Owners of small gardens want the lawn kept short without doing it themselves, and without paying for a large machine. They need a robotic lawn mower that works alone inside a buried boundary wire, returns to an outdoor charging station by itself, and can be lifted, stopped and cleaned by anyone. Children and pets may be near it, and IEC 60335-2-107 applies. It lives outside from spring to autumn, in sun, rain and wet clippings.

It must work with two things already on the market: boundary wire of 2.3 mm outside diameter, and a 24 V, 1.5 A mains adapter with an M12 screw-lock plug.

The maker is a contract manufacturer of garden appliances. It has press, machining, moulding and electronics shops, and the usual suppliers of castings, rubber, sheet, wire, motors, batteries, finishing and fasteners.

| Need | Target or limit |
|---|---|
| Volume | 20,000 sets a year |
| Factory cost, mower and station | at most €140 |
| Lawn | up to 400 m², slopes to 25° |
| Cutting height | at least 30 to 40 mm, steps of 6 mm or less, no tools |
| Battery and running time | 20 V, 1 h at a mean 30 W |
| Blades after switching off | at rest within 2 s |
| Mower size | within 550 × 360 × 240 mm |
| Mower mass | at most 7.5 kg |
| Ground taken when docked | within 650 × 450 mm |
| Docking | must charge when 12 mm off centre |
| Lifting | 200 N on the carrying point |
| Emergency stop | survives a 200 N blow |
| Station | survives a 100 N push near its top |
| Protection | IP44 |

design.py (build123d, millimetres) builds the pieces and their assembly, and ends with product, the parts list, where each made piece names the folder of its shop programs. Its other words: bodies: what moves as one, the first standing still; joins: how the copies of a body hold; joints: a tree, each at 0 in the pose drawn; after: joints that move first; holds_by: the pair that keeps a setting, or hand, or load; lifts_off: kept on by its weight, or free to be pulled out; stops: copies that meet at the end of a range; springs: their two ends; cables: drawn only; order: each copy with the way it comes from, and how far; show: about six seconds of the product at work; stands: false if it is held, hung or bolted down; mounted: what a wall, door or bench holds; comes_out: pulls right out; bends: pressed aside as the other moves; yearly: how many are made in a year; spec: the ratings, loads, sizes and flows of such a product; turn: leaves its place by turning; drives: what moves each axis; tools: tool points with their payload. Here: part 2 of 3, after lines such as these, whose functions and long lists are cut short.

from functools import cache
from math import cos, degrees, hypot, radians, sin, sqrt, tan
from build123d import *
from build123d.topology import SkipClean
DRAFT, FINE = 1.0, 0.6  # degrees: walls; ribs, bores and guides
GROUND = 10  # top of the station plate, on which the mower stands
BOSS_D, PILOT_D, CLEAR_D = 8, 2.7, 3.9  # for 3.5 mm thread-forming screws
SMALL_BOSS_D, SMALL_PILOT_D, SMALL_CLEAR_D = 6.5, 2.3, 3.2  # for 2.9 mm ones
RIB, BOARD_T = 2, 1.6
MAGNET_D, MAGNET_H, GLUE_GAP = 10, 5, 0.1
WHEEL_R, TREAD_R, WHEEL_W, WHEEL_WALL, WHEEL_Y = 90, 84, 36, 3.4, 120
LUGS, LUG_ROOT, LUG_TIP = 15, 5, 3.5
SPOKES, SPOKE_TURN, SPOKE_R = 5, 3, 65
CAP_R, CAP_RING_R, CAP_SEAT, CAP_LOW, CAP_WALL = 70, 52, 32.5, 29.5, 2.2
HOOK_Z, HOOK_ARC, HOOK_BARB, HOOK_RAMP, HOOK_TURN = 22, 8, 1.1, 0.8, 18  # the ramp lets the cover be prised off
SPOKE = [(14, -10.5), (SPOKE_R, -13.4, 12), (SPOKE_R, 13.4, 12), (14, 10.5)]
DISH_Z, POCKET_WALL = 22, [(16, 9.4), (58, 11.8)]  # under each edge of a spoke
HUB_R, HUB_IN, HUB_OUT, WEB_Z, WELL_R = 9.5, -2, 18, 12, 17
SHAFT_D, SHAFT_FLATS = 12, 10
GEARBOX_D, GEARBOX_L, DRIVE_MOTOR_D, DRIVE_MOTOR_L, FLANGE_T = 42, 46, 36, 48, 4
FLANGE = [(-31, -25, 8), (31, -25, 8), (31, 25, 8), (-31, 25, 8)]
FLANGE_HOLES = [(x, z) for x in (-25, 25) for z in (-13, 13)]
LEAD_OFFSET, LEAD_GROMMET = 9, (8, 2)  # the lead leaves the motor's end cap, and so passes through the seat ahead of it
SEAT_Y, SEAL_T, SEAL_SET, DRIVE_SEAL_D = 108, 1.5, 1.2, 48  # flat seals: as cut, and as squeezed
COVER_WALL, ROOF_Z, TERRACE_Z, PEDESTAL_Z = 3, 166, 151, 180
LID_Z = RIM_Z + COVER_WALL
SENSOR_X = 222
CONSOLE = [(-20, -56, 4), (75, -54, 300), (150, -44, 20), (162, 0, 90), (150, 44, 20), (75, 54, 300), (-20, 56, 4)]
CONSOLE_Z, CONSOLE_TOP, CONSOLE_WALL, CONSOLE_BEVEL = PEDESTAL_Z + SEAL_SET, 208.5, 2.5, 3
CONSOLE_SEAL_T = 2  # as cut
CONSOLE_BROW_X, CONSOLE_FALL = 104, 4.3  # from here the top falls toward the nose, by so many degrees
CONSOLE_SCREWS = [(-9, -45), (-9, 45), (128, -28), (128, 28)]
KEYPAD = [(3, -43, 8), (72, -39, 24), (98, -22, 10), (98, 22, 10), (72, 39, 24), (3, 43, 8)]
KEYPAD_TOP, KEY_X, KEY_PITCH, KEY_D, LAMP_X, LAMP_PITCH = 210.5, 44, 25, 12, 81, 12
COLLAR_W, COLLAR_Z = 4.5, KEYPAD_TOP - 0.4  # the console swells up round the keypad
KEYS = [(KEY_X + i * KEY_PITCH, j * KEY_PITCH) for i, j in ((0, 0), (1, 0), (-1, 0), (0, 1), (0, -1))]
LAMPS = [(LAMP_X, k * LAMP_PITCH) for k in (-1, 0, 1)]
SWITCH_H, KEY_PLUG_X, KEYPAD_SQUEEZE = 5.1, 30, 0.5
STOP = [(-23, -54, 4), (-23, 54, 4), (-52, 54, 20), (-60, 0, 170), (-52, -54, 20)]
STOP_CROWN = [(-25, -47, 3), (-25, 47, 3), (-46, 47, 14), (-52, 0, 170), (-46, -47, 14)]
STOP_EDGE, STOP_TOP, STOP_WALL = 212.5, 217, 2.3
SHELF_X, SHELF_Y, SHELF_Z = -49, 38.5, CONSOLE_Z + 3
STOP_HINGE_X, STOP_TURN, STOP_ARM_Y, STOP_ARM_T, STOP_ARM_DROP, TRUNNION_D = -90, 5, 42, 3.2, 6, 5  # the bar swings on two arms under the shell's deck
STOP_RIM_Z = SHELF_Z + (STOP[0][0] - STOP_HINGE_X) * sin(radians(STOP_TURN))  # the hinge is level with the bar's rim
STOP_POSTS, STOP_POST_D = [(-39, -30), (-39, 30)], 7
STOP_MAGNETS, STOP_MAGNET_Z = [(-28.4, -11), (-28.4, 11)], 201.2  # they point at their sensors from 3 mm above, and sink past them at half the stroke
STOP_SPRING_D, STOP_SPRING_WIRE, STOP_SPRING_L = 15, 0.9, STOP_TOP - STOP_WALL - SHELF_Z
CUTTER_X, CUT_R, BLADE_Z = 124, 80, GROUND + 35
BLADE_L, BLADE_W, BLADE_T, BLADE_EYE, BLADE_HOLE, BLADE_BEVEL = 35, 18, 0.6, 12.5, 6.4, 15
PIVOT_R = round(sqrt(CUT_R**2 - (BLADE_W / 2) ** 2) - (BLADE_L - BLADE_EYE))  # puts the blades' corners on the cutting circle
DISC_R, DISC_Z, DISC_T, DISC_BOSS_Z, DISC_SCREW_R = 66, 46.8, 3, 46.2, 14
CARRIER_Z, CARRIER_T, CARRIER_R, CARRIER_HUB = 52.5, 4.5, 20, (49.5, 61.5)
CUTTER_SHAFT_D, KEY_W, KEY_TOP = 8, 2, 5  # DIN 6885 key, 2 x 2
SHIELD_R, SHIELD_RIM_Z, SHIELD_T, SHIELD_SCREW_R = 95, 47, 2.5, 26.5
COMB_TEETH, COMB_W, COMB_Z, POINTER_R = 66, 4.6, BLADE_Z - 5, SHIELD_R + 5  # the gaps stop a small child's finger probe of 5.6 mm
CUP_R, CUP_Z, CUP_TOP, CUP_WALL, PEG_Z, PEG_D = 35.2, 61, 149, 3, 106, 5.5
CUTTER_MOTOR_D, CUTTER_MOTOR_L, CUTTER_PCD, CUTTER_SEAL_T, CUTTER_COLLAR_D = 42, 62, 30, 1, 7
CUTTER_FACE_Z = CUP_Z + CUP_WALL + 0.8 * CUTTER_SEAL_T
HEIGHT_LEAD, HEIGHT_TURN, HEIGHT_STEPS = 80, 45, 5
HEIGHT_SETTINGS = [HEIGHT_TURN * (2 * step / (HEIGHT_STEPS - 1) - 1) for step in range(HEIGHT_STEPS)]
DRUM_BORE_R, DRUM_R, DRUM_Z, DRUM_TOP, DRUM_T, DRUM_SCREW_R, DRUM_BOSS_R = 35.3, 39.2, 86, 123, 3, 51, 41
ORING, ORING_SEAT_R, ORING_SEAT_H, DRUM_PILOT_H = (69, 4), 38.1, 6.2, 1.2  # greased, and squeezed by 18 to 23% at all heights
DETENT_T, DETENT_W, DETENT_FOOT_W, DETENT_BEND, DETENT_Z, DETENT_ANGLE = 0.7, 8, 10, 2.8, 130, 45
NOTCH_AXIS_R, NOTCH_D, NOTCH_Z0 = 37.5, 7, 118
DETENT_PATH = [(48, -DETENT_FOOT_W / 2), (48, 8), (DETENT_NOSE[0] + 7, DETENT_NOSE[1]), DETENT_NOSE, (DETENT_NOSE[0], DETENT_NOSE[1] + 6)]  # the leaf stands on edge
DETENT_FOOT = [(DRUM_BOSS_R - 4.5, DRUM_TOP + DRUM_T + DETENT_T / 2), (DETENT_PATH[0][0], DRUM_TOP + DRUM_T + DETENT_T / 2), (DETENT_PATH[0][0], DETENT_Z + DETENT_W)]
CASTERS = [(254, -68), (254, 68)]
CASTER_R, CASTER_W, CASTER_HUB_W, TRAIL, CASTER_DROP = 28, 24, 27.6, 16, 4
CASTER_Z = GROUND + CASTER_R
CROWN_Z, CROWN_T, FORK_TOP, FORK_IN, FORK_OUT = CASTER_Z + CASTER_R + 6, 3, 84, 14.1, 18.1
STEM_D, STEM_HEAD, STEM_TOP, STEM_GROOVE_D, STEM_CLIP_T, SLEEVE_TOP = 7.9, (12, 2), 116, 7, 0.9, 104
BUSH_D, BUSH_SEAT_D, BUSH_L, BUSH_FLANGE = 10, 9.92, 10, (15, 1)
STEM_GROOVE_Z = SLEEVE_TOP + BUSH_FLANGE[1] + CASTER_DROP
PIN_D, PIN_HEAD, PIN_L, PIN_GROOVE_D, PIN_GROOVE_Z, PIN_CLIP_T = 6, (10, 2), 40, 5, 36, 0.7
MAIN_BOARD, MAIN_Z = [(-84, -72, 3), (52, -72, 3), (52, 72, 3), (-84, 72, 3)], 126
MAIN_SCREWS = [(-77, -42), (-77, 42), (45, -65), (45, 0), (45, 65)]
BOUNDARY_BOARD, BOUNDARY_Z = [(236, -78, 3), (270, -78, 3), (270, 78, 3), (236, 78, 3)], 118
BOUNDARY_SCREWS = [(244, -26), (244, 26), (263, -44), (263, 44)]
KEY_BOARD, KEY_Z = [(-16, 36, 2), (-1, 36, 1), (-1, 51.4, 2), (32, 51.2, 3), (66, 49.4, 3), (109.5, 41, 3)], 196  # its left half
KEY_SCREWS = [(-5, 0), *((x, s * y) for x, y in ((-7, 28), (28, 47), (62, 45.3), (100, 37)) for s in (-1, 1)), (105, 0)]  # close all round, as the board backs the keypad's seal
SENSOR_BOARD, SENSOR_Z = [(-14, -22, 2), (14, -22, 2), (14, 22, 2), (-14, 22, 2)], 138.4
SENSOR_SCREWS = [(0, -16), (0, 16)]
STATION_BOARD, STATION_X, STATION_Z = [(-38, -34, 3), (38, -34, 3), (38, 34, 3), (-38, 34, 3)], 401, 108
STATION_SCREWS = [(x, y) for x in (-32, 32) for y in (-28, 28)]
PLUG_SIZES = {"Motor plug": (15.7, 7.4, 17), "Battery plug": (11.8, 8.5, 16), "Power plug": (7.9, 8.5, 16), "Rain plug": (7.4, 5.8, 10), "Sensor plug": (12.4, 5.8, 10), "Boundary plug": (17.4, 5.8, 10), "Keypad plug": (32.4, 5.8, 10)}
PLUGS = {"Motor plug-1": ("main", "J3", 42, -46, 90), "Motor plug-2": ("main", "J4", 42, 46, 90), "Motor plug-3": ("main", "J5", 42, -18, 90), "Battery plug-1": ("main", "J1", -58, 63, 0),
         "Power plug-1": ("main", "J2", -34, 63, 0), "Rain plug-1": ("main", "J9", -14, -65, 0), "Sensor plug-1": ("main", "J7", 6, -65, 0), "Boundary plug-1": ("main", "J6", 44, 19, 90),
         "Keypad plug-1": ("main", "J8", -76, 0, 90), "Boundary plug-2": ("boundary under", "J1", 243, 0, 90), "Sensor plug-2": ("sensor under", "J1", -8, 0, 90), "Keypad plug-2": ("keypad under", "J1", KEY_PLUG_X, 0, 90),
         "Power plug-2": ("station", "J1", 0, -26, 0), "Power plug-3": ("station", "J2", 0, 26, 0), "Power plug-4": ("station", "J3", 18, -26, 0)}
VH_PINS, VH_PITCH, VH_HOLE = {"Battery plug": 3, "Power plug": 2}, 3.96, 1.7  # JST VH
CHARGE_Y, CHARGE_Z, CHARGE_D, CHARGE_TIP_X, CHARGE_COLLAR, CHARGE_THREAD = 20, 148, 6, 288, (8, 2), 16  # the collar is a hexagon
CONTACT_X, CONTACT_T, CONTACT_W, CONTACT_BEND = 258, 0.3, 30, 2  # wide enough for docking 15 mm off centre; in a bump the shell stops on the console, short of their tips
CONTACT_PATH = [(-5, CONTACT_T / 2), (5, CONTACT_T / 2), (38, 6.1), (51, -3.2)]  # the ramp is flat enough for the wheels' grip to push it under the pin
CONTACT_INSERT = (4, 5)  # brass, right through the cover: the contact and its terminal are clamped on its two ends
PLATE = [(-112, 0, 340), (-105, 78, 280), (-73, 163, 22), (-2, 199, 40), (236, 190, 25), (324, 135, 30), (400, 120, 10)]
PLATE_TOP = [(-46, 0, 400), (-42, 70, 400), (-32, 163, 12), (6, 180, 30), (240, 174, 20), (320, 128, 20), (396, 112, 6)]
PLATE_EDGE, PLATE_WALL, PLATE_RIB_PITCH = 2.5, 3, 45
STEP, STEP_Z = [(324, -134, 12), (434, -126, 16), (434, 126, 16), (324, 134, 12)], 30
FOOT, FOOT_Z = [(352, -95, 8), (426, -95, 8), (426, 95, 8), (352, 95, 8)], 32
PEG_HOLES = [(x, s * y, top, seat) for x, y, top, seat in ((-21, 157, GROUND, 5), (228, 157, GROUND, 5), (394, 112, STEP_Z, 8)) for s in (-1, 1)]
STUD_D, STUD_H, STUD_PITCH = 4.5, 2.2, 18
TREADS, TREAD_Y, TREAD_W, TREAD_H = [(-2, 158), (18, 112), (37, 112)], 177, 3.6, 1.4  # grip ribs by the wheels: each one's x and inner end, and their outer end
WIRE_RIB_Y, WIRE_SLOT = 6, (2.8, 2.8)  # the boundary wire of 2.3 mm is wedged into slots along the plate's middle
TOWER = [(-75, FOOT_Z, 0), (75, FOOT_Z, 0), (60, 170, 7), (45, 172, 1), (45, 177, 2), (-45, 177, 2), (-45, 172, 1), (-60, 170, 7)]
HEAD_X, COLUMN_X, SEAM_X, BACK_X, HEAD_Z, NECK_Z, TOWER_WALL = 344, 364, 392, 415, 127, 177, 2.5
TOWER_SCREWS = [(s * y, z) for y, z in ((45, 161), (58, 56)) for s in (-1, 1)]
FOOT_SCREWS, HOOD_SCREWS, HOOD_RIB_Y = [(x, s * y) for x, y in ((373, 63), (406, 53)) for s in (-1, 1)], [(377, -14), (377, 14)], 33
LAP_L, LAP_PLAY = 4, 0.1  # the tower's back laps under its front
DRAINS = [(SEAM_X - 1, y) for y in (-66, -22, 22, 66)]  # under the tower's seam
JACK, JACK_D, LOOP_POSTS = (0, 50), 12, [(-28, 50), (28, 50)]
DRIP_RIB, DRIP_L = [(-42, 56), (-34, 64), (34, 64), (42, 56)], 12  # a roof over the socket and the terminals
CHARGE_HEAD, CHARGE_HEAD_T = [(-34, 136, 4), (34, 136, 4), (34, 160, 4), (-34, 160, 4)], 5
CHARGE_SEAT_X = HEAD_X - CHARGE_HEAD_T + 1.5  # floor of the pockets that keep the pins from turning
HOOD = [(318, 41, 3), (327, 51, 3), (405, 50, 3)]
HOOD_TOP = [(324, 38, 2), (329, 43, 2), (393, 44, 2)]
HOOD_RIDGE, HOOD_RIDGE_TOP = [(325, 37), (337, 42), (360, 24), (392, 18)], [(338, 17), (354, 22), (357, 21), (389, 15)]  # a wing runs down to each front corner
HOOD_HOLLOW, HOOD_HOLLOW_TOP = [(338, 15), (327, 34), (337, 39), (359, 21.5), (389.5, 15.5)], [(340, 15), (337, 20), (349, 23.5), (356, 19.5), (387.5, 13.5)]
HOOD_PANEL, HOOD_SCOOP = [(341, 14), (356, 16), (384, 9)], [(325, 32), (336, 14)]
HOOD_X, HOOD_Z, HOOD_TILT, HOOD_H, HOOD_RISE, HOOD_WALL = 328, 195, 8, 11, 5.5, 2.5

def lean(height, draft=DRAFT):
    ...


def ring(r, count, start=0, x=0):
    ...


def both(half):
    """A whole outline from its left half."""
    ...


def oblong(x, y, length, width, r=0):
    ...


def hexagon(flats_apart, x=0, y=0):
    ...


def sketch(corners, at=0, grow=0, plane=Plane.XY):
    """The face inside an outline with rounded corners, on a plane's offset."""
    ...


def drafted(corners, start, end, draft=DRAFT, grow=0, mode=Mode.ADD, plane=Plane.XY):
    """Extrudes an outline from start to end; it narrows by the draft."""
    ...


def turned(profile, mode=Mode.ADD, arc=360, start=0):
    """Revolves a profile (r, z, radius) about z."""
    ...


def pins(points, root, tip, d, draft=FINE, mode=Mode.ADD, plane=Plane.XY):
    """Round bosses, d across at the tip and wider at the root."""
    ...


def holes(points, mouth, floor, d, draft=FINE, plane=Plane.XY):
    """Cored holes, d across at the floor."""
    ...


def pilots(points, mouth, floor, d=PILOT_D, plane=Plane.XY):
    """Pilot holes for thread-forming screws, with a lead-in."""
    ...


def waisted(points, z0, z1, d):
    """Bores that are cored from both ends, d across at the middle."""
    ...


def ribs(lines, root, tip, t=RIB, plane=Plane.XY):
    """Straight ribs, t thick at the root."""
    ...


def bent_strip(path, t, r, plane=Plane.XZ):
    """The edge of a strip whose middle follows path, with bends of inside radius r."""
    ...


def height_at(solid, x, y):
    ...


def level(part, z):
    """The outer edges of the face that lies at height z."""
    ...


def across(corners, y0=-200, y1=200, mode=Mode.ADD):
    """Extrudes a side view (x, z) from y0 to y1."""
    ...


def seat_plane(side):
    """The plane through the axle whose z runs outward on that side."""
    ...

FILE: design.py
# Console

def make_console():
    def body(wall):
        with BuildPart() as b:
            edge = CONSOLE_TOP - CONSOLE_BEVEL - wall / 2
            slim = -wall - lean(edge - CONSOLE_Z, 1.5)
            loft([sketch(CONSOLE, z, g) for z, g in ((CONSOLE_Z, -wall), (edge, slim), (CONSOLE_TOP - wall, slim - CONSOLE_BEVEL + wall / 2))], ruled=True)
            loft([sketch(CONSOLE, -wall - down, slim - CONSOLE_BEVEL + wall / 2 + down, brow) for down in (0, 45)], ruled=True, mode=Mode.INTERSECT)  # the bevel follows the fall
        return b.part

    ceiling = CONSOLE_TOP - CONSOLE_WALL
    brow = Plane(Pos(CONSOLE_BROW_X, 0, CONSOLE_TOP) * Rot(0, CONSOLE_FALL, 0) * Pos(-CONSOLE_BROW_X, 0, 0))
    with BuildPart() as p:
        add(body(0))
        loft([sketch(KEYPAD, CONSOLE_TOP, COLLAR_W), sketch(KEYPAD, COLLAR_Z, 1.2)], ruled=True)
        drafted(both([(-18, SHELF_Y), (SHELF_X, SHELF_Y, 6)]), CONSOLE_Z, SHELF_Z, 2)  # the shelf under the STOP bar
        add(body(CONSOLE_WALL), mode=Mode.SUBTRACT)
        drafted(KEYPAD, ceiling, COLLAR_Z, 3, 0.2, Mode.SUBTRACT)
        pins(STOP_POSTS, SHELF_Z, SHELF_Z + 4, STOP_SPRING_D - 2.8, 2)  # the springs stand round these
        holes([(x - 0.3, y) for x, y in STOP_POSTS], SHELF_Z + 4, CONSOLE_Z, STOP_POST_D + 1.4)  # the posts swing clear, and guide nothing
        pins(CONSOLE_SCREWS[:2], ceiling + 1, PEDESTAL_Z, 7.4)
        pins(CONSOLE_SCREWS[2:], ceiling - 0.5, PEDESTAL_Z, 7.4)
        pilots(CONSOLE_SCREWS[:2], PEDESTAL_Z, ceiling)
        pilots(CONSOLE_SCREWS[2:], PEDESTAL_Z, ceiling - 2)
        pins(KEY_SCREWS, ceiling + 1, KEY_Z + BOARD_T, SMALL_BOSS_D)
        pilots(KEY_SCREWS, KEY_Z + BOARD_T, ceiling + 0.3, SMALL_PILOT_D)
    return p.part


def make_console_gasket():
    """Closed-cell EPDM foam of 30 kPa at a quarter squeezed: the console has only four screws to squeeze it all round."""
    with BuildPart() as p:
        extrude(sketch(CONSOLE, grow=0.8), CONSOLE_SEAL_T)
        extrude(sketch(CONSOLE, grow=-3.6), CONSOLE_SEAL_T, mode=Mode.SUBTRACT)
    return p.part


def make_keypad():
    """A silicone mat; its wall is squeezed between the board and the rim of the console's window."""
    board, ceiling, web = KEY_Z + BOARD_T, CONSOLE_TOP - CONSOLE_WALL, KEYPAD_TOP - 2
    with BuildPart() as p:
        drafted(KEYPAD, ceiling, KEYPAD_TOP, 3)
        chamfer(level(p, KEYPAD_TOP), KEYPAD_TOP - COLLAR_Z)
        drafted(KEYPAD, ceiling + KEYPAD_SQUEEZE, board, 2, 2)
        drafted(KEYPAD, board, web, 2, -2.4, Mode.SUBTRACT)
        pins(KEYS, web, board, 18, 2)
        holes(KEYS, board, KEYPAD_TOP - 1, 14, 2)
        pins(KEYS, KEYPAD_TOP - 1, board + SWITCH_H + 0.1, 4, 3)
        pins(KEYS, KEYPAD_TOP, KEYPAD_TOP + 0.8, KEY_D - 1, 35)
        drafted(oblong(LAMP_X, 0, 7, 3 * LAMP_PITCH + 4, 3), KEYPAD_TOP, KEYPAD_TOP + 0.5, 30)
        holes(LAMPS, web, KEYPAD_TOP - 0.3, 3.5, 2)  # the lamps shine through these thin spots
    return p.part


def make_stop_bar():
    roof, low, r, front = STOP_TOP - STOP_WALL, STOP_RIM_Z - STOP_ARM_DROP, TRUNNION_D / 2, STOP[0][0] - 2
    with BuildPart() as arms:  # each runs on inside the bar as a rib
        for s in (-1, 1):
            for end in (low, STOP_TOP):
                drafted(oblong(-60, s * STOP_ARM_Y, 80, STOP_ARM_T), STOP_RIM_Z, end, FINE)
            drafted(oblong(-37, s * STOP_ARM_Y, 32, STOP_ARM_T), STOP_RIM_Z, STOP_TOP, -FINE)
        across([(STOP_HINGE_X - r - 1, STOP_RIM_Z), (STOP_HINGE_X - r, low, 3), (SHELF_X, low), (SHELF_X + 12, STOP_RIM_Z), (front, STOP_RIM_Z), (front - 0.5, roof + 0.5),
                (-45, roof + 0.5), (-51.1, STOP_EDGE - 1.5), (-51.6, STOP_RIM_Z + r), (STOP_HINGE_X - r - 0.5, STOP_RIM_Z + r)], mode=Mode.INTERSECT)
        for s in (-1, 1):
            pins([(STOP_HINGE_X, STOP_RIM_Z)], s * STOP_ARM_Y, s * (STOP_ARM_Y + 7), TRUNNION_D, 0, plane=Plane.XZ)
    with BuildPart() as p:
        for wall, mode in ((0, Mode.ADD), (STOP_WALL, Mode.SUBTRACT)):
            loft([sketch(STOP, STOP_RIM_Z, -wall), sketch(STOP, STOP_EDGE - wall / 2, -wall - 0.6), sketch(STOP_CROWN, STOP_TOP - wall, -wall / 2)], ruled=True, mode=mode)
        add(arms.part)
        pins(STOP_POSTS, roof + 1, CONSOLE_Z, STOP_POST_D)
        ribs([line for x, y in STOP_POSTS for line in (((x - 6.2, y), (x + 6.2, y)), ((x, y - 6.2), (x, y + 6.2)))], roof + 1, roof - 4, 1.6)  # these centre the springs
        holes(STOP_POSTS, CONSOLE_Z, CONSOLE_Z + 12, CLEAR_D)
        pilots(STOP_POSTS, CONSOLE_Z + 12, roof)
        for x, y in STOP_MAGNETS:  # a pocket for each, open below
            slot, mouth = oblong(x, y, MAGNET_H + GLUE_GAP, MAGNET_D + GLUE_GAP), STOP_MAGNET_Z - MAGNET_D / 2
            drafted(oblong(x - 0.6, y, MAGNET_H + 3, MAGNET_D + 4.2, 1), roof + 0.5, mouth, FINE)
            drafted(slot, mouth + MAGNET_D, mouth, -FINE, mode=Mode.SUBTRACT)
            drafted(slot, mouth + MAGNET_D, roof - 1, FINE, -0.8, Mode.SUBTRACT)
    return p.part


def make_stop_spring():
    with BuildPart() as p:
        turned(oblong((STOP_SPRING_D - STOP_SPRING_WIRE) / 2, STOP_SPRING_L / 2, STOP_SPRING_WIRE, STOP_SPRING_L))
    return p.part


def make_charging_contact():
    with BuildPart() as p:
        extrude(bent_strip(CONTACT_PATH, CONTACT_T, CONTACT_BEND), CONTACT_W / 2, both=True)
        holes([(0, 0)], -1, 1, 3.2, 0)
    return p.part


# Running gear

def flats(d, across_flats, z0, z1, mode=Mode.ADD):
    """A round with two flats."""
    with BuildSketch(Plane.XY.offset(z0)) as s:
        Circle(d / 2)
        Rectangle(d + 1, across_flats, mode=Mode.INTERSECT)
    extrude(s.sketch, z1 - z0, mode=mode)


def make_drive_wheel():
    w, mid, top, seat = WHEEL_WALL, WHEEL_W / 2, WHEEL_W, CAP_R + 0.3
    with BuildPart() as walls:  # they make a pocket of each window in the cover
        ribs([[(x, s * y) for x, y in POCKET_WALL] for s in (-1, 1)], DISH_Z - 2, CAP_LOW - 0.2)
        turned([(22, DISH_Z - 1), (46.5, DISH_Z - 1), (49, 25), (55, 25), (58.5, 27.5), (58, CAP_LOW), (22.4, CAP_LOW)], Mode.INTERSECT)
    with BuildPart() as p:
        turned([(TREAD_R - 0.3, 0), (TREAD_R, mid), (TREAD_R - 0.3, top, 0.5), (77.5, top), (77, top - 0.7), (seat + 0.1, top - 0.7), (seat, CAP_SEAT), (66, CAP_SEAT), (54, 26), (47, 26, 1), (45.5, DISH_Z, 1),
                (WELL_R, DISH_Z, 1), (WELL_R - 0.6, WEB_Z, 1), (HUB_R + 0.1, WEB_Z), (HUB_R, HUB_OUT), (0, HUB_OUT), (0, HUB_IN), (HUB_R, HUB_IN), (HUB_R + 0.2, WEB_Z - w),
                (WELL_R + w - 0.7, WEB_Z - w, 3), (WELL_R + w, DISH_Z - w, 1), (47.8, DISH_Z - w, 2), (49.4, 26 - w, 1), (55, 26 - w), (66.8, CAP_SEAT - w),
                (seat, CAP_SEAT - w), (seat + 0.1, HOOK_Z), (seat + 2.4, HOOK_Z), (seat + 2.6, top - w - 0.4), (TREAD_R - w - 0.4, top - w - 0.4, 1), (TREAD_R - w + 0.4, 0)])
        lug = [(TREAD_R - 1, -LUG_ROOT / 2), (WHEEL_R, -LUG_TIP / 2, 0.6), (WHEEL_R, LUG_TIP / 2, 0.6), (TREAD_R - 1, LUG_ROOT / 2)]
        for end, turn in ((top - 1, 0), (1, 180 / LUGS)):  # two staggered rows
            one = drafted(lug, mid, end, FINE, mode=Mode.PRIVATE)
            with PolarLocations(0, LUGS, turn):
                add(one)
        ribs(zip(ring(HUB_R - 1, 2 * SPOKES, SPOKE_TURN), ring(WELL_R + 1, 2 * SPOKES, SPOKE_TURN)), WEB_Z - 1, HUB_OUT - 0.5)
        rib = loft([sketch([(WELL_R + 1, 10), (WELL_R + 1.5, DISH_Z - 1.5), (46.5, DISH_Z - 1.5), (48.5, 24), (55, 24), (66, 30.5), (71.5, 30.5), (71.5, 33.5), (82, 33.5), (82, 10)], s, plane=Plane.XZ) for s in (-2, 2)], mode=Mode.PRIVATE)
        rib &= drafted(oblong(50, 0, 70, 2.3), 35, 11, FINE, mode=Mode.PRIVATE)
        with PolarLocations(0, 2 * SPOKES, SPOKE_TURN):
            add(rib)
        with PolarLocations(0, SPOKES, SPOKE_TURN):
            add(walls.part)
        for k in range(SPOKES):  # slots for the cover's hooks
            turned([(67.2, CAP_SEAT - w), (seat, CAP_SEAT - w), (seat, CAP_SEAT), (67.1, CAP_SEAT)], Mode.SUBTRACT, HOOK_ARC + 1, SPOKE_TURN + HOOK_TURN + 360 / SPOKES * k - (HOOK_ARC + 1) / 2)
        flats(SHAFT_D + 0.1, SHAFT_FLATS + 0.1, HUB_IN, HUB_OUT, Mode.SUBTRACT)
        holes([(0, 0)], HUB_IN, HUB_IN + 1.6, SHAFT_FLATS - 0.3, 45)
    return p.part


HOOK_STARTS = [HOOK_TURN + 360 / SPOKES * k - HOOK_ARC / 2 for k in range(SPOKES)]


def make_wheel_cover():
    with BuildPart() as arm:  # a sunk panel inside a narrow rim
        drafted(SPOKE, CAP_LOW, 37.8, 8)
        drafted(SPOKE, 37.8, 37.2, 35, -2.6, Mode.SUBTRACT)
    with BuildPart() as p:
        turned([(CAP_RING_R, CAP_LOW), (CAP_R, CAP_LOW), (CAP_R, CAP_SEAT), (CAP_R - 0.1, 35.4, 0.8), (66, 35.4, 6), (CAP_RING_R + 0.1, 31.8, 0.6)])
        with PolarLocations(0, SPOKES):
            add(arm.part)
        turned([(0, CAP_LOW), (27, CAP_LOW), (25.5, 35, 1), (22, 35.5), (20, 40.5, 1.2), (16.5, 40.5), (15.7, 39.2), (14, 39.2), (13.2, 40.3), (0, 40.3)])
        turned([(CAP_RING_R + 1.5, CAP_LOW), (65.5, CAP_SEAT), (CAP_R + 1, CAP_SEAT), (CAP_R + 1, CAP_LOW)], Mode.SUBTRACT)
        turned([(0, CAP_LOW), (24.6, CAP_LOW), (23.6, 33), (20.3, 33.6), (18.6, 37.4), (0, 37.4)], Mode.SUBTRACT)
        hollow = drafted(SPOKE, CAP_LOW, 35.3, 8, -CAP_WALL, Mode.PRIVATE)
        with PolarLocations(0, SPOKES):
            add(hollow, mode=Mode.SUBTRACT)
        turned([(18.9, DISH_Z + 0.5), (20.1, DISH_Z + 0.5), (20.3, 37.6), (18.6, 37.6)])  # a collar that hides the nut
        for start in HOOK_STARTS:
            turned([(CAP_R - 1.8, CAP_SEAT), (CAP_R, CAP_SEAT), (CAP_R + 0.1, HOOK_Z + 0.1), (CAP_R + HOOK_BARB, HOOK_Z - HOOK_RAMP), (CAP_R + HOOK_BARB - 0.05, HOOK_Z - HOOK_RAMP - 0.4),
                    (CAP_R - 0.3, HOOK_Z - 3.4), (CAP_R - 1.3, HOOK_Z - 3.4)], arc=HOOK_ARC, start=start)
    return p.part


def make_drive_seal():
    with BuildPart() as p:
        pins([(0, 0)], 0, SEAL_T, DRIVE_SEAL_D, 0)
        holes([(0, 0)], 0, SEAL_T, GEARBOX_D, 0)
    return p.part


HUB_SEAT = WHEEL_Y + HUB_IN - SEAT_Y - SEAL_SET  # from the gearmotor's flange to its shaft's shoulder


def make_gearmotor():
    """Bought: brushless motor, planetary gearbox, and a flange with two ball bearings and a lip seal. z = 0 is the flange's inner face."""
    with BuildPart() as p:
        extrude(sketch(FLANGE), FLANGE_T)
        end = -GEARBOX_L - DRIVE_MOTOR_L
        turned([(0, end), (DRIVE_MOTOR_D / 2, end, 2), (DRIVE_MOTOR_D / 2, -GEARBOX_L), (GEARBOX_D / 2, -GEARBOX_L, 1), (GEARBOX_D / 2, 0), (14, 0), (14, HUB_SEAT - 2, 1), (0, HUB_SEAT - 2)])
        pins([(0, LEAD_OFFSET)], end, end - LEAD_GROMMET[1], LEAD_GROMMET[0], 0)
        holes([(0, 0)], HUB_SEAT, -22, 15.1, 0)
        holes(FLANGE_HOLES, 0, FLANGE_T, CLEAR_D, 0)
    return p.part


def make_wheel_shaft():
    hub = HUB_SEAT + HUB_OUT - HUB_IN
    with BuildPart() as p:
        pins([(0, 0)], -22, HUB_SEAT, 15, 0)
        flats(SHAFT_D, SHAFT_FLATS, HUB_SEAT, hub - 0.5)
        pins([(0, 0)], hub - 0.5, hub + 13, 8, 0)
        chamfer(level(p, hub + 13), 0.8)
    return p.part


def make_caster_fork():
    top = CROWN_Z + CROWN_T
    with BuildPart() as p:
        extrude(sketch([(-FORK_OUT, top), (FORK_OUT, top), (FORK_OUT - 0.4, 28), (FORK_IN + 0.4, 28), (FORK_IN, CROWN_Z, 1.5), (-FORK_IN, CROWN_Z, 1.5), (-FORK_IN - 0.4, 28), (-FORK_OUT + 0.4, 28)], -30, plane=Plane.YZ), 45)
        across([(-TRAIL - 10, top), (11, top), (10.8, 62, 6), (-TRAIL + 4.5, CASTER_Z - 8, 6), (-TRAIL - 8, CASTER_Z - 8, 7)], mode=Mode.INTERSECT)
        pins([(0, 0)], top, FORK_TOP, 15, DRAFT)
        waisted([(0, 0)], CROWN_Z, FORK_TOP, STEM_D - 0.1)
        holes([(-TRAIL, CASTER_Z)], -20, 20, PIN_D + 0.1, 0, Plane.XZ)
    return p.part


def make_caster_wheel():
    r, half, hub, bore = CASTER_R, CASTER_W / 2, CASTER_HUB_W / 2, PIN_D / 2 + 0.1
    side = [(r - 0.1, 4, 20), (r - 2.2, half, 1.2), (r - 4, half, 0.5), (r - 4.2, 1.7, 1), (6.9, 1.7, 1.5), (6.6, hub), (bore + 0.6, hub), (bore + lean(hub, FINE), hub - 0.5)]
    with BuildPart() as p:
        turned([(r, 0), *side, (bore, 0), *((c[0], -c[1], *c[2:]) for c in reversed(side))])
    return p.part


STEM_PROFILE = [(0, CROWN_Z - STEM_HEAD[1]), (STEM_HEAD[0] / 2 - 0.5, CROWN_Z - STEM_HEAD[1]), (STEM_HEAD[0] / 2, CROWN_Z - STEM_HEAD[1] + 0.5), (STEM_HEAD[0] / 2, CROWN_Z), (STEM_D / 2, CROWN_Z),
                (STEM_D / 2, STEM_TOP - 0.4), (STEM_D / 2 - 0.4, STEM_TOP), (2, STEM_TOP), (2, STEM_TOP - 2), (0, STEM_TOP - 2)]
AXLE_PROFILE = [(0, -PIN_HEAD[1]), (PIN_HEAD[0] / 2 - 0.5, -PIN_HEAD[1]), (PIN_HEAD[0] / 2, 0.5 - PIN_HEAD[1]), (PIN_HEAD[0] / 2, 0), (PIN_D / 2, 0), (PIN_D / 2, PIN_L - 0.5), (PIN_D / 2 - 0.5, PIN_L), (0, PIN_L)]
CLIP_PLAY = 0.05  # a DIN 6799 groove is this much wider than its clip


def grooved_pin(profile, groove_d, groove_z, width):
    with BuildPart() as p:
        turned(profile)
        turned(oblong(groove_d / 2 + 1, groove_z + width / 2, 2, width), Mode.SUBTRACT)
    return p.part


def make_caster_stem():
    return grooved_pin(STEM_PROFILE, STEM_GROOVE_D, STEM_GROOVE_Z, STEM_CLIP_T + CLIP_PLAY)


def make_caster_axle():
    return grooved_pin(AXLE_PROFILE, PIN_GROOVE_D, PIN_GROOVE_Z, PIN_CLIP_T + CLIP_PLAY)


def make_stem_cap():
    """Bought: a vinyl end cap, stretched over the caster's sleeve."""
    with BuildPart() as p:
        turned([(7.9, -8), (9, -8), (9, 13.4, 2), (0, 13.4), (0, 12.4), (7.9, 12.4, 1)])
    return p.part


def make_caster_bush():
    with BuildPart() as p:
        turned([(4, -BUSH_FLANGE[1]), (BUSH_FLANGE[0] / 2, -BUSH_FLANGE[1]), (BUSH_FLANGE[0] / 2, 0), (BUSH_D / 2, 0), (BUSH_D / 2, BUSH_L - 1.5), (BUSH_D / 2 - 0.4, BUSH_L - 1), (4, BUSH_L - 1)])
    return p.part


# Cutting unit: three pegs of the motor cup run in helical slots between drum and cap

PEG_ANGLES = (0, 120, 240)
SLOT_HALF = PEG_D / 2 + 0.3  # half a slot's height, measured upright


def ramp(lift):
    """All that lies over a helix, lift above the path of the peg at 0 degrees."""
    span, r = 60, (DRUM_BORE_R + DRUM_R) / 2
    z = PEG_Z + lift - HEIGHT_LEAD * span / 360
    path = Edge.make_helix(HEIGHT_LEAD, HEIGHT_LEAD * span / 180, r, center=(0, 0, z))
    return Solid.sweep(sketch(oblong(r, z + 22, 12, 44), plane=Plane.XZ), Wire([path]), is_frenet=True).rotate(Axis.Z, -span)


def slot_sector(grow):
    """The room between two of the drum's towers, whose flanks stop the pegs."""
    a, b = radians(HEIGHT_TURN), PEG_D / 2 + 0.1
    corners = [(20 * cos(a) - b * sin(a), 20 * sin(a) + b * cos(a)), (60 * cos(a) - b * sin(a), 60 * sin(a) + b * cos(a)), (70, 0)]
    return drafted(both(corners), DRUM_TOP + 1, DRUM_Z, FINE, grow + 0.15, Mode.PRIVATE)


def make_height_drum():
    flange = DRUM_Z + DRUM_T
    with BuildPart() as p:
        pins([(0, 0)], DRUM_Z, DRUM_TOP, 2 * DRUM_R - 0.4)
        slot = ramp(-SLOT_HALF) & slot_sector(0)
        with PolarLocations(0, len(PEG_ANGLES)):
            add(slot, mode=Mode.SUBTRACT)
        drafted([(x, y, 6) for x, y in ring(DRUM_SCREW_R + 14, 3)], DRUM_Z, flange)
        pins([(0, 0)], DRUM_Z, flange, 2 * DRUM_BOSS_R + 14, DRAFT)
        bosses = ring(DRUM_BOSS_R, 3, 60)
        pins(bosses, DRUM_Z, DRUM_TOP, BOSS_D)
        pins([(0, 0)], DRUM_Z, DRUM_Z - DRUM_PILOT_H, 2 * ORING_SEAT_R - 1, 20)  # a cone, which centres the drum in the O-ring's seat as it is screwed down
        holes([(0, 0)], DRUM_TOP, DRUM_Z, 2 * DRUM_BORE_R)
        holes([(0, 0)], DRUM_Z - DRUM_PILOT_H, DRUM_Z, 2 * DRUM_BORE_R, 5)
        holes(bosses, DRUM_Z, DRUM_TOP - 13, 4)
        pilots(bosses, DRUM_TOP, DRUM_TOP - 13)
        holes(ring(DRUM_SCREW_R, 3), flange, DRUM_Z, CLEAR_D)
    return p.part


def make_drum_cap():
    top = DRUM_TOP + DRUM_T
    with BuildPart() as p:
        tooth = pins([(0, 0)], top, DRUM_Z, 2 * DRUM_R - 0.6, mode=Mode.PRIVATE) & ramp(SLOT_HALF) & slot_sector(-0.2)
        with PolarLocations(0, len(PEG_ANGLES)):
            add(tooth)
        pins([(0, 0)], top, DRUM_TOP, 2 * DRUM_R + 1.2, DRAFT)
        with BuildPart(mode=Mode.PRIVATE) as seat:  # two ribs keep a detent spring's foot from turning
            drafted(oblong(DRUM_BOSS_R, 0, BOSS_D + 2, DETENT_FOOT_W + 6, 1.5), top, DRUM_TOP)
            ribs([((DRUM_BOSS_R - 4, y), (DRUM_BOSS_R + 4, y)) for y in (-DETENT_FOOT_W / 2 - 1.1, DETENT_FOOT_W / 2 + 1.1)], top, top + 1.5)
        with PolarLocations(0, 3, 60):
            add(seat.part)
        holes([(0, 0)], DRUM_Z, DRUM_TOP, 2 * DRUM_BORE_R + 0.2)
        holes([(0, 0)], DRUM_TOP, top, 2 * DRUM_BORE_R)
        holes(ring(DRUM_BOSS_R, 3, 60), DRUM_TOP, top, CLEAR_D)
    return p.part


def make_motor_cup():
    floor, low, high = CUP_Z + CUP_WALL, CUP_R - lean(PEG_Z - CUP_Z, FINE), CUP_R - lean(CUP_TOP - PEG_Z, FINE)
    with BuildPart() as p:
        turned([(8.15, CUP_Z), (low - 0.8, CUP_Z), (low, CUP_Z + 2), (CUP_R, PEG_Z), (high, CUP_TOP, 1), (low - CUP_WALL + 0.3, CUP_TOP, 1), (low - CUP_WALL - 0.4, floor, 1), (8.15, floor)])
        for angle in PEG_ANGLES:
            out = Plane((0, 0, PEG_Z), z_dir=(cos(radians(angle)), sin(radians(angle)), 0))
            pins([(0, 0)], CUP_R - 2, CUP_R + 2, PEG_D, 0, plane=out)
            pins([(0, 0)], CUP_R + 2, DRUM_R, PEG_D - 1.2, 15.3, plane=out)
        for turn in HEIGHT_SETTINGS:  # for each 5 mm of height, an upright notch under each detent spring
            holes(ring(NOTCH_AXIS_R, 3, 60 + DETENT_ANGLE - turn), CUP_TOP, NOTCH_Z0, NOTCH_D)
        pins(ring(CUTTER_PCD / 2, 4, 45), floor, CUTTER_FACE_Z, CUTTER_COLLAR_D, DRAFT)  # the motor bears on these, which set the gasket's squeeze
        holes(ring(CUTTER_PCD / 2, 4, 45), CUTTER_FACE_Z, CUP_Z, 4.4)
        pins(ring(SHIELD_SCREW_R, 3), floor - 1, CUP_Z + 13.5, 7.2, DRAFT)
        pilots(ring(SHIELD_SCREW_R, 3), CUP_Z, CUP_Z + 11.2)
    return p.part


def make_detent_spring():
    with BuildPart() as p:
        extrude(bent_strip(DETENT_PATH, DETENT_T, DETENT_BEND, Plane.XY.offset(DETENT_Z)), DETENT_W)
        extrude(bent_strip(DETENT_FOOT, DETENT_T, DETENT_BEND), DETENT_FOOT_W / 2, both=True)
        holes([(DRUM_BOSS_R, 0)], DRUM_TOP, DETENT_Z, CLEAR_D, 0)
    return p.part


def make_blade_shield():
    """It guards the blades with a comb that reaches 5 mm below them; the teeth run up its wall as grips for setting the height."""
    t, r = SHIELD_T, SHIELD_R
    with BuildPart() as tooth:
        for end in (COMB_Z, CUP_Z - 6):
            drafted(oblong(r - 0.4, 0, 3.8, COMB_W, 1), SHIELD_RIM_Z, end, 2)
    with BuildPart() as p:
        turned([(CARRIER_R + 1.6, CUP_Z), (r - 0.4, CUP_Z, 6), (r, SHIELD_RIM_Z), (r - t, SHIELD_RIM_Z), (r - t - 0.4, CUP_Z - t, 3.5), (CARRIER_R + 1.5, CUP_Z - t)])
        with PolarLocations(0, COMB_TEETH):
            add(tooth.part)
        pointer = drafted([(r - 1, -4), (POINTER_R + 0.6, 0, 0.8), (r - 1, 4)], SHIELD_RIM_Z, SHIELD_RIM_Z + t, 2, mode=Mode.PRIVATE)
        with PolarLocations(0, 3, 60):  # whichever way the shield is screwed on, one of them stands at the scale
            add(pointer)
        holes(ring(SHIELD_SCREW_R, 3), CUP_Z, CUP_Z - t, CLEAR_D)
    return p.part


def make_cutter_gasket():
    with BuildPart() as p:
        turned(oblong(15, CUTTER_SEAL_T / 2, 14, CUTTER_SEAL_T))
        holes(ring(CUTTER_PCD / 2, 4, 45), 0, CUTTER_SEAL_T, CUTTER_COLLAR_D + 0.4, 0)
    return p.part

def make_cutter_motor():
    """Bought: brushless motor with Hall sensors and two ball bearings. z = 0 is its face."""
    with BuildPart() as p:
        turned([(5.05, -2), (8, -2), (8, 0), (CUTTER_MOTOR_D / 2, 0, 1), (CUTTER_MOTOR_D / 2, CUTTER_MOTOR_L, 2), (0, CUTTER_MOTOR_L), (0, 55), (5.05, 55)])
        holes(ring(CUTTER_PCD / 2, 4, 45), 0, 8, 4, 0)
    return p.part


def make_cutter_shaft():
    low, high = (z - CUTTER_FACE_Z for z in CARRIER_HUB)
    with BuildPart() as p:
        r = CUTTER_SHAFT_D / 2 - 0.015
        turned([(0, low - 9.5), (2.4, low - 9.5), (3, low - 8.9), (3, low + 0.5), (r - 0.4, low + 0.5), (r, low + 0.9), (r, high), (5, high), (5, 55), (0, 55)])
        extrude(sketch(oblong(3.8, 0, 2, KEY_W - 0.02), low + 2), 8)  # the key that comes with the motor is drawn as part of its shaft
    return p.part


def make_cutter_carrier(bored=True):
    top = CARRIER_Z + CARRIER_T
    with BuildPart() as p:
        turned([(0, CARRIER_HUB[0]), (6.9, CARRIER_HUB[0]), (7, CARRIER_Z, 0.6), (CARRIER_R, CARRIER_Z), (CARRIER_R - 0.25, top, 1), (7.3, top, 1), (7, CARRIER_HUB[1]), (0, CARRIER_HUB[1])])
        if bored:
            holes([(0, 0)], *CARRIER_HUB, CUTTER_SHAFT_D, 0)
            extrude(sketch(oblong(KEY_TOP / 2, 0, KEY_TOP, KEY_W), CARRIER_HUB[0]), CARRIER_HUB[1] - CARRIER_HUB[0], mode=Mode.SUBTRACT)
            holes(ring(DISC_SCREW_R, 3, 60), top, CARRIER_Z, 4, 0)
        else:
            holes([(0, 0)], *CARRIER_HUB[::-1], 6.4, 1.5)
    return p.part


def make_blade_disc():
    low, high, pivots = DISC_Z, CARRIER_Z - 3.5, ring(PIVOT_R, 3)
    with BuildPart() as p:
        turned([(7.1, high), (23, high, 6), (36, low, 6), (DISC_R, low), (DISC_R - 0.2, low + 6, 0.8), (DISC_R - 2.4, low + 6, 0.8), (DISC_R - 2.6, low + DISC_T, 1), (36.5, low + DISC_T, 6), (23.5, CARRIER_Z, 6), (7.8, CARRIER_Z), (7.15, CARRIER_Z - 0.7)])
        ribs(zip(ring(32, 6), ring(DISC_R - 1.5, 6)), low + 1.5, low + 5.5)
        pins(pivots, low, DISC_BOSS_Z + 9, 10.5, DRAFT)
        pins(pivots, low, DISC_BOSS_Z, 10.5, 20)
        holes(pivots, DISC_BOSS_Z, DISC_BOSS_Z + 9, 5, 0)
        holes(ring(DISC_SCREW_R, 3, 60), CARRIER_Z, high, 4.4)
    return p.part


BLADE = oblong(BLADE_L / 2 - BLADE_EYE, 0, BLADE_L, BLADE_W, 1)


def make_blade():
    with BuildPart() as p:
        extrude(sketch(BLADE), BLADE_T)
        holes([(0, 0)], 0, BLADE_T, BLADE_HOLE, 0)
        for s in (-1, 1):  # both long edges are ground, as the disc changes direction
            extrude(sketch([(s * BLADE_W / 2, 0), (s * (BLADE_W / 2 - 1 / tan(radians(BLADE_BEVEL))), 1), (s * BLADE_W / 2, 1)], -BLADE_L, plane=Plane.YZ), 2 * BLADE_L, mode=Mode.SUBTRACT)
    return p.part


def make_blade_screw():
    with BuildPart() as p:
        turned([(0, -7), (1.5, -7), (2, -6.5), (2, 0), (3, 0), (3, 1.2), (5, 1.2), (5, 2.4), (3.5, 3.4), (0, 3.4)])
        extrude(sketch(ring(1.45, 6), 1.6), 2, mode=Mode.SUBTRACT)
    return p.part


# Boards and their plugs

def bare_board(name, corners, screws):
    with BuildPart() as p:
        extrude(sketch(corners), BOARD_T)
        holes(screws, 0, BOARD_T, SMALL_CLEAR_D, 0)
        for plug, (board, _, x, y, _) in PLUGS.items():
            count = VH_PINS.get(plug.rpartition("-")[0], 0) * (board == name)
            if count:
                holes([(x + VH_PITCH * (k - (count - 1) / 2), y) for k in range(count)], 0, BOARD_T, VH_HOLE, 0)
    return p.part


def make_main_board():
    return bare_board("main", MAIN_BOARD, MAIN_SCREWS)


def make_boundary_board():
    return bare_board("boundary", BOUNDARY_BOARD, BOUNDARY_SCREWS)


def make_keypad_board():
    return bare_board("keypad", both(KEY_BOARD), KEY_SCREWS)


def make_sensor_board():
    return bare_board("sensor", SENSOR_BOARD, SENSOR_SCREWS)


def make_station_board():
    return bare_board("station", STATION_BOARD, STATION_SCREWS)


def make_plug(name):
    """Bought: a header with its plug and latch, drawn as one piece"""
    length, width, high = PLUG_SIZES[name]
    with BuildPart() as p:
        extrude(sketch(oblong(0, 0, length, width, 0.5)), 0.6 * high)
        extrude(sketch(oblong(0, 0, length - 1.6, width - 1.6, 0.4)), high)
        extrude(sketch(oblong(0, width / 2 - 0.2, 3, 1.6), 0.4 * high), 0.5 * high)
    return p.part


# Station

PLATE_OUTLINE, PLATE_FLAT = both(PLATE), both(PLATE_TOP)


def foot_seat(x):
    """Height of the tower's underside."""
    return FOOT_Z + lean(x - SEAM_X, FINE)


def wire_way():
    """The boundary wire's way: a notch in the ramp's edge, and a slot through each rib and the rear wall."""
    return [drafted(oblong(-106, 0, 16, WIRE_SLOT[0] + 0.6, 1), 0, 6, -2, mode=Mode.PRIVATE), drafted(oblong(170, 0, 540, WIRE_SLOT[0]), 0, WIRE_SLOT[1], 7, mode=Mode.PRIVATE)]


def make_station_plate():
    def body(wall):
        with BuildPart() as b:
            sections = [sketch(PLATE_OUTLINE, PLATE_EDGE - wall, -wall / 2 - 0.1), sketch(PLATE_FLAT, GROUND - wall, -wall / 2)]
            loft(sections if wall else [sketch(PLATE_OUTLINE), *sections], ruled=True)
            drafted(STEP, 0, STEP_Z - wall, 2, -wall)
            if not wall:
                fillet(level(b, STEP_Z), 2)
            drafted(FOOT, STEP_Z - wall, FOOT_Z - wall, 20, -wall)
        return b.part

    outside, room, ramps = body(0), body(PLATE_WALL), loft([sketch(PLATE_OUTLINE, PLATE_EDGE, -0.1), sketch(PLATE_FLAT, GROUND)])
    rows = [[(x0 + y * y / 720, y) for y in (k * STUD_PITCH + shift for k in range(-9, 10)) if 30 < abs(y) < reach] for x0, shift, reach in ((-103, 0, 140), (-102 + 16, STUD_PITCH / 2, 150), (-102 + 32, 0, 115))]
    studs = [*sum(rows, []), *((x, s * y) for x, y in ((-74, 153), (-61, 168), (-42, 176)) for s in (-1, 1))]
    with BuildPart() as grid:
        ribs([((x, -200), (x, 200)) for x in range(-48, 420, PLATE_RIB_PITCH)], FOOT_Z, 0, 2.3)
        ribs([((-110, y), (434, y)) for y in (s * y for y in (WIRE_RIB_Y, *range(PLATE_RIB_PITCH, 140, PLATE_RIB_PITCH)) for s in (-1, 1))], FOOT_Z, 0, 2.3)
        add(body(PLATE_WALL / 2), mode=Mode.INTERSECT)
    with BuildPart() as p:
        add(outside)
        add(room, mode=Mode.SUBTRACT)
        add(grid.part)
        wells = [(Pos(x, y), top, seat) for x, y, top, seat in PEG_HOLES]
        add([at * turned([(0, 0), (7, 0), (7.1, seat - 3), (11.5, seat - 3), (11.5 + lean(top - seat), top - 2), (0, top - 2)], Mode.PRIVATE) for at, top, seat in wells])
        add([at * turned([(0, 0), (4.5, 0), (4.6, seat), (9, seat), (9 + lean(top - seat), top + 1), (0, top + 1)], Mode.PRIVATE) for at, top, seat in wells], mode=Mode.SUBTRACT)
        holes(FOOT_SCREWS, 0, FOOT_Z - PLATE_WALL, 12)
        for x, y in FOOT_SCREWS:  # pads make up the draft of the tower's floor
            pins([(x, y)], FOOT_Z - 1, foot_seat(x), 9)
        holes(FOOT_SCREWS, 0, FOOT_Z + 1, 5.5)
        holes(DRAINS, 0, FOOT_Z, 8)
        add([Solid.make_cone(STUD_D / 2 + 0.3, STUD_D / 2 - 0.9, STUD_H + 1, Plane((x, y, height_at(ramps, x, y) - 1))) for x, y in studs])
        for x, inner in TREADS:
            for s in (-1, 1):
                drafted(oblong(x, s * (inner + TREAD_Y) / 2, TREAD_W, TREAD_Y - inner, 1.6), GROUND - 0.2, GROUND + TREAD_H, 20)
        add(wire_way(), mode=Mode.SUBTRACT)
    return p.part


def tower_half(end, wall):
    """The tower from its seam to the face at x = end, or the room in it."""
    way = 1 if end > SEAM_X else -1
    with BuildPart() as p:
        drafted(TOWER, SEAM_X, end - way * wall, FINE, -wall, plane=Plane.YZ)
        tip = end - way * wall
        flank = lambda z: 75 - (z - FOOT_Z) * 15 / 139 - wall + 0.6
        loft([sketch([(tip, -flank(z), 9 - wall), (tip, flank(z), 9 - wall), (SEAM_X - way * 5, flank(z) + 0.8), (SEAM_X - way * 5, -flank(z) - 0.8)], z) for z in (20, 190)], mode=Mode.INTERSECT)
        if way > 0:  # the neck falls away under the hood
            across([(SEAM_X - 1, 190), (SEAM_X - 1, NECK_Z - wall), (BACK_X - 15, 171 - wall), (BACK_X + 1, 168 - wall), (BACK_X + 1, 190)], mode=Mode.SUBTRACT)
        else:
            across([(330, 10), (330, HEAD_Z + 12 + wall), (COLUMN_X + wall, HEAD_Z + wall, 6 + wall), (COLUMN_X + wall, 10)], mode=Mode.SUBTRACT)
    return p.part


def screw_slots(points, z0, z1, width):
    """Slots that open at the tower's seam."""
    for x, y in points:
        end = x + (width / 2 if x > SEAM_X else -width / 2)
        extrude(sketch([(end, y - width / 2, width / 2 - 0.2), (SEAM_X, y - width / 2 - 0.25), (SEAM_X, y + width / 2 + 0.25), (end, y + width / 2, width / 2 - 0.2)], z0), z1 - z0, mode=Mode.SUBTRACT)


def nut_seats(points, facing, wall):
    """Roofed pockets for this half's foot nuts, and fingers that shut the other half's in theirs."""
    way = 1 if wall > SEAM_X else -1
    with BuildPart() as pockets:
        for x, y in points:
            drafted(oblong(y, FOOT_Z + 6.5, 12.8, 11, 1), wall + way / 2, SEAM_X + way * 3, FINE, plane=Plane.YZ)
            drafted(oblong(y, FOOT_Z + 4, 8.2, 11.4), x + way * 4.8, SEAM_X, -FINE, mode=Mode.SUBTRACT, plane=Plane.YZ)
    add(pockets.part)
    ribs([((y, FOOT_Z + 1), (y, FOOT_Z + 8)) for _, y in facing], wall + way / 2, facing[0][0] + way * 4.8, 2.4, Plane.YZ)
    screw_slots(points, FOOT_Z - 1, FOOT_Z + 4, 5.4)


def lap(play):
    """The lip of the tower's back, or with play the rebate that it enters. The floor has none, and drains."""
    with BuildPart() as p:
        drafted(TOWER, SEAM_X, SEAM_X - LAP_L - 3 * play, FINE, play - TOWER_WALL / 2 - LAP_PLAY, plane=Plane.YZ)
        drafted(TOWER, SEAM_X, SEAM_X - LAP_L - 1, -FINE, -TOWER_WALL - 5 * play, Mode.SUBTRACT, Plane.YZ)
        drafted(oblong(0, FOOT_Z, 200, 2 * (TOWER_WALL + 1 - 3 * play)), SEAM_X, SEAM_X - LAP_L - 1, -FINE, mode=Mode.SUBTRACT, plane=Plane.YZ)
    return p.part


def make_tower_front():
    with BuildPart() as p:
        add(tower_half(HEAD_X, 0))
        add([tower_half(HEAD_X, TOWER_WALL), lap(LAP_PLAY)], mode=Mode.SUBTRACT)
        for y, z in TOWER_SCREWS:
            face = HEAD_X if z > HEAD_Z else COLUMN_X
            pins([(y, z)], face + 1, SEAM_X, 11, plane=Plane.YZ)
            holes([(y, z)], face, SEAM_X - 3, 7.2, plane=Plane.YZ)
        holes(TOWER_SCREWS, SEAM_X - 3, SEAM_X, CLEAR_D, plane=Plane.YZ)
        holes([(s * CHARGE_Y, CHARGE_Z) for s in (-1, 1)], HEAD_X, HEAD_X + TOWER_WALL, 4.3, plane=Plane.YZ)
        nut_seats(FOOT_SCREWS[:2], FOOT_SCREWS[2:], COLUMN_X + TOWER_WALL)
        screw_slots(HOOD_SCREWS, NECK_Z - 4, NECK_Z + 1, CLEAR_D)
        drafted(oblong(0, FOOT_Z, 110 - 26, 7), SEAM_X, COLUMN_X + 6, FINE, mode=Mode.SUBTRACT, plane=Plane.YZ)  # lets a driver reach the hood's screws
    return p.part


def make_tower_back():
    inner, board = BACK_X - TOWER_WALL, [(y, STATION_Z + z) for y, z in STATION_SCREWS]
    with BuildPart() as p:
        add(tower_half(BACK_X, 0))
        add(tower_half(BACK_X, TOWER_WALL), mode=Mode.SUBTRACT)
        add(lap(0))
        pins(TOWER_SCREWS, inner + 1, SEAM_X, BOSS_D, plane=Plane.YZ)
        pilots(TOWER_SCREWS, SEAM_X, inner, plane=Plane.YZ)
        pins(board, inner + 1, STATION_X, SMALL_BOSS_D, plane=Plane.YZ)
        pilots(board, STATION_X, inner, SMALL_PILOT_D, Plane.YZ)
        nut_seats(FOOT_SCREWS[2:], FOOT_SCREWS[:2], inner)
        drafted([*DRIP_RIB, *((y * 0.98, z - RIB) for y, z in reversed(DRIP_RIB))], BACK_X, BACK_X + DRIP_L, plane=Plane.YZ)
        holes([JACK], BACK_X, inner, JACK_D + 0.2, plane=Plane.YZ)
        holes(LOOP_POSTS, BACK_X, inner, 4.2, plane=Plane.YZ)
    return p.part


HOOD_PLANE = Plane(Pos(HOOD_X, 0, HOOD_Z) * Rot(0, HOOD_TILT, 0) * Pos(-HOOD_X, 0, 0))


def make_hood():
    tier = lambda half, z, grow=0: sketch(both(half), z, grow, HOOD_PLANE)
    roof = lambda x: HOOD_Z - lean(x - HOOD_X, HOOD_TILT) - HOOD_WALL / 2
    with BuildPart() as feet:  # ribs that stand on the tower's neck
        ribs([((HEAD_X + 4, y), (SEAM_X - 1, y)) for y in (-HOOD_RIB_Y, HOOD_RIB_Y)], HOOD_Z, NECK_Z - 1, 1.7)
        across([(HEAD_X, NECK_Z - lean(SEAM_X - HEAD_X, FINE)), (SEAM_X, NECK_Z), (SEAM_X, roof(SEAM_X)), (HEAD_X, roof(HEAD_X))], mode=Mode.INTERSECT)
    with BuildPart() as p:
        for wall, mode in ((0, Mode.ADD), (HOOD_WALL, Mode.SUBTRACT)):
            loft([tier(HOOD, -HOOD_H, -wall), tier(HOOD, -4.5 - wall / 2, -wall - 1.5), tier(HOOD_TOP, -wall, -wall / 2)], ruled=True, mode=mode)
        loft([tier(HOOD_RIDGE, 0), tier(HOOD_RIDGE_TOP, HOOD_RISE)], ruled=True)
        loft([tier(HOOD_HOLLOW, -HOOD_WALL), tier(HOOD_HOLLOW_TOP, HOOD_RISE - HOOD_WALL - 1)], ruled=True, mode=Mode.SUBTRACT)
        for outline, floor, flare in ((HOOD_PANEL, HOOD_RISE - 1.2, 2), (HOOD_SCOOP, -0.8, 3)):
            loft([tier(outline, floor), tier(outline, HOOD_RISE + 0.2, flare)], ruled=True, mode=Mode.SUBTRACT)
        add(feet.part)
        pins(HOOD_SCREWS, NECK_Z + 14, NECK_Z - 0.1, 7.4, DRAFT)
        pilots(HOOD_SCREWS, NECK_Z - 0.1, NECK_Z + 12.5)
    return p.part


def make_charging_head():
    face, eyes = HEAD_X - CHARGE_HEAD_T, [(s * CHARGE_Y, CHARGE_Z) for s in (-1, 1)]
    with BuildPart() as p:
        drafted(CHARGE_HEAD, HEAD_X, face, 6, plane=Plane.YZ)
        drafted(CHARGE_HEAD, HEAD_X, face + 2.2, 6, -2.2, Mode.SUBTRACT, Plane.YZ)
        pins(eyes, face + 1, HEAD_X, 13, DRAFT, plane=Plane.YZ)
        holes(eyes, face, HEAD_X, 4.3, plane=Plane.YZ)
        for y, z in eyes:
            drafted(hexagon(CHARGE_COLLAR[0] + 0.2, y, z), face, CHARGE_SEAT_X, mode=Mode.SUBTRACT, plane=Plane.YZ)
    return p.part


CHARGE_L = CHARGE_SEAT_X - CHARGE_TIP_X


def charging_pin_profile(thread_d=4):
    r, collar = CHARGE_D / 2, 0.6 * CHARGE_COLLAR[0]
    return [(0, -CHARGE_THREAD), (thread_d / 2 - 0.4, -CHARGE_THREAD), (thread_d / 2, 0.5 - CHARGE_THREAD), (thread_d / 2, 0), (collar, 0), (collar, CHARGE_COLLAR[1]), (r, CHARGE_COLLAR[1]), (r, CHARGE_L - 4), (r - 1.2, CHARGE_L), (0, CHARGE_L)]


def make_charging_pin():
    with BuildPart() as p:
        turned(charging_pin_profile())
        extrude(sketch(hexagon(CHARGE_COLLAR[0]), -CHARGE_THREAD), CHARGE_THREAD + CHARGE_L, mode=Mode.INTERSECT)
    return p.part


# Standard parts

def make_screw(d, length, head_d, head_h, point):
    """A pan head screw with a cross recess; point is the length of its tapered tip."""
    with BuildPart() as p:
        turned([(0, -length), (d / 2 - min(point, 0.4 * d), -length), (d / 2, point - length), (d / 2, 0), (head_d / 2, 0), (head_d / 2, 0.55 * head_h), (0.33 * head_d, head_h), (0, head_h)])
        for length, width in ((d, 0.25 * d), (0.25 * d, d)):
            extrude(sketch(oblong(0, 0, length, width), 0.45 * head_h), head_h, mode=Mode.SUBTRACT)
    return p.part


def make_nut(d, flats_apart, high, collar=0):
    with BuildPart() as p:
        extrude(sketch(hexagon(flats_apart)), high)
        if collar:
            pins([(0, 0)], high, high + collar, 0.8 * flats_apart, 20)
        holes([(0, 0)], 0, high + collar, d, 0)
    return p.part


def make_ring(bore, outside, high, z=0):
    with BuildPart() as p:
        pins([(0, 0)], z, z + high, outside, 0)
        if bore:
            holes([(0, 0)], z, z + high, bore, 0)
    return p.part


def make_e_clip(groove, outside, thick):
    with BuildPart() as p:
        add(make_ring(groove, outside, thick))
        extrude(sketch(oblong(outside / 2, 0, outside, 0.85 * groove)), thick, mode=Mode.SUBTRACT)
    return p.part


def make_o_ring(bore, cord):
    with BuildPart() as p:
        Torus((bore + cord) / 2, cord / 2)
    return p.part


def make_ring_terminal(d):
    with BuildPart() as p:
        extrude(sketch([(-d, -d, d - 0.2), (d, -d, 0.5), (d + 1, -1.6), (d + 8, -1.6), (d + 8, 1.6), (d + 1, 1.6), (d, d, 0.5), (-d, d, d - 0.2)]), 0.8)
        extrude(sketch(oblong(d + 5.5, 0, 5, 3.2)), 3)
        holes([(0, 0)], 0, 1, d + 0.2, 0)
    return p.part


def make_jack():
    """Bought: an M12 connector to IEC 61076-2-101, with a sealing ring under its flange; the adapter's plug screws on."""
    r = JACK_D / 2
    with BuildPart() as p:
        turned([(0, -13), (4, -13), (4, -10), (r, -10), (r, 12.4), (r - 0.6, 13), (4.2, 13), (4.2, 4), (0, 4)])
        extrude(sketch(hexagon(17)), 4)
        pins(ring(2.5, 2), 4, 10.5, 1, 0)
    return p.part


def make_loop_terminal():
    with BuildPart() as p:
        turned([(0, -11), (2, -11), (2, 0), (6, 0), (6, 3), (3, 3), (3, 5), (5.5, 5), (5, 13, 1), (0, 13)])
    return p.part


# Places

FLIP = Rot(180, 0, 0)
BOARDS = {"main": Pos(0, 0, MAIN_Z), "boundary": Pos(0, 0, BOUNDARY_Z), "keypad": Pos(0, 0, KEY_Z), "sensor": Pos(SENSOR_X, 0, SENSOR_Z),
          "station": Plane((STATION_X, 0, STATION_Z), x_dir=(0, -1, 0), z_dir=(-1, 0, 0)).location}
CUTTER = Pos(CUTTER_X, 0, 0)
SIDES = (-1, 1)  # right, left
CHARGE_EYES = [(s * CHARGE_Y, CHARGE_Z) for s in SIDES]
FORWARD, BACKWARD = Rot(0, 90, 0), Rot(0, -90, 0)


def plug_place(name):
    board, _, x, y, turn = PLUGS[name]
    seat = Pos(x, y, 0) * FLIP if board.endswith("under") else Pos(x, y, BOARD_T)
    return BOARDS[board.split()[0]] * seat * Rot(0, 0, turn)


def drive_place(side, y, turn=0):
    return seat_plane(side).offset(y).location * Rot(0, 0, turn)


def wheel_place(side, y=WHEEL_Y):
    return drive_place(side, y, 0 if side < 0 else 90 / LUGS)


def at(points, z, turn=Location()):
    return [Pos(p[0], p[1], z) * turn for p in points]


def on_tower(points, x, turn):
    return [Pos(x, y, z) * turn for y, z in points]


if __name__ == "__main__":
    motor_y = SEAT_Y + SEAL_SET
    screw, long_screw, longest_screw = (make_screw(3.5, length, 6.6, 2.9, 2.8) for length in (13, 16, 25))
    board_screw, m3_screw = make_screw(2.9, 9.5, 5.5, 2.4, 2.3), make_screw(3, 12, 5.6, 2.4, 0.4)
    m3_nut, m4_nut, m3_terminal, m4_terminal = make_nut(3, 5.5, 2.4, 1.6), make_nut(4, 7, 3.2), make_ring_terminal(3), make_ring_terminal(4)
    magnet, m5_washer = make_ring(0, MAGNET_D, MAGNET_H), make_ring(5.3, 10, 1)
    plugs = {name: make_plug(name) for name in PLUG_SIZES}
    plugged = lambda name: [plug_place(copy) * plugs[name] for copy in PLUGS if copy.startswith(name)]
    copies_of = lambda places, piece: [place * piece for place in places]
    axles = [Pos(x - TRAIL, y, CASTER_Z) * Rot(-90, 0, 0) for x, y in CASTERS]
    pin_stack = lambda z: on_tower(CHARGE_EYES, HEAD_X + TOWER_WALL + z, FORWARD * Rot(0, 0, 180))  # washer, spring washer, nut; then the terminal between that nut and a second one
    post_stack = lambda z: on_tower(LOOP_POSTS, BACK_X - TOWER_WALL - z, BACKWARD)
    insert_z = LID_Z - CONTACT_INSERT[1]
    pivots = [CUTTER * Rot(0, 0, 120 * k) * Pos(PIVOT_R, 0, 0) for k in range(3)]
    assembly = Compound(children=[
        make_station_plate(),  # Station plate-1
        make_tower_front(),  # Tower front-1
        make_tower_back(),  # Tower back-1
        make_hood(),  # Hood-1
        make_charging_head(),  # Charging head-1
        *copies_of(on_tower(CHARGE_EYES, CHARGE_SEAT_X, BACKWARD * Rot(0, 0, 90)), make_charging_pin()),  # Charging pin
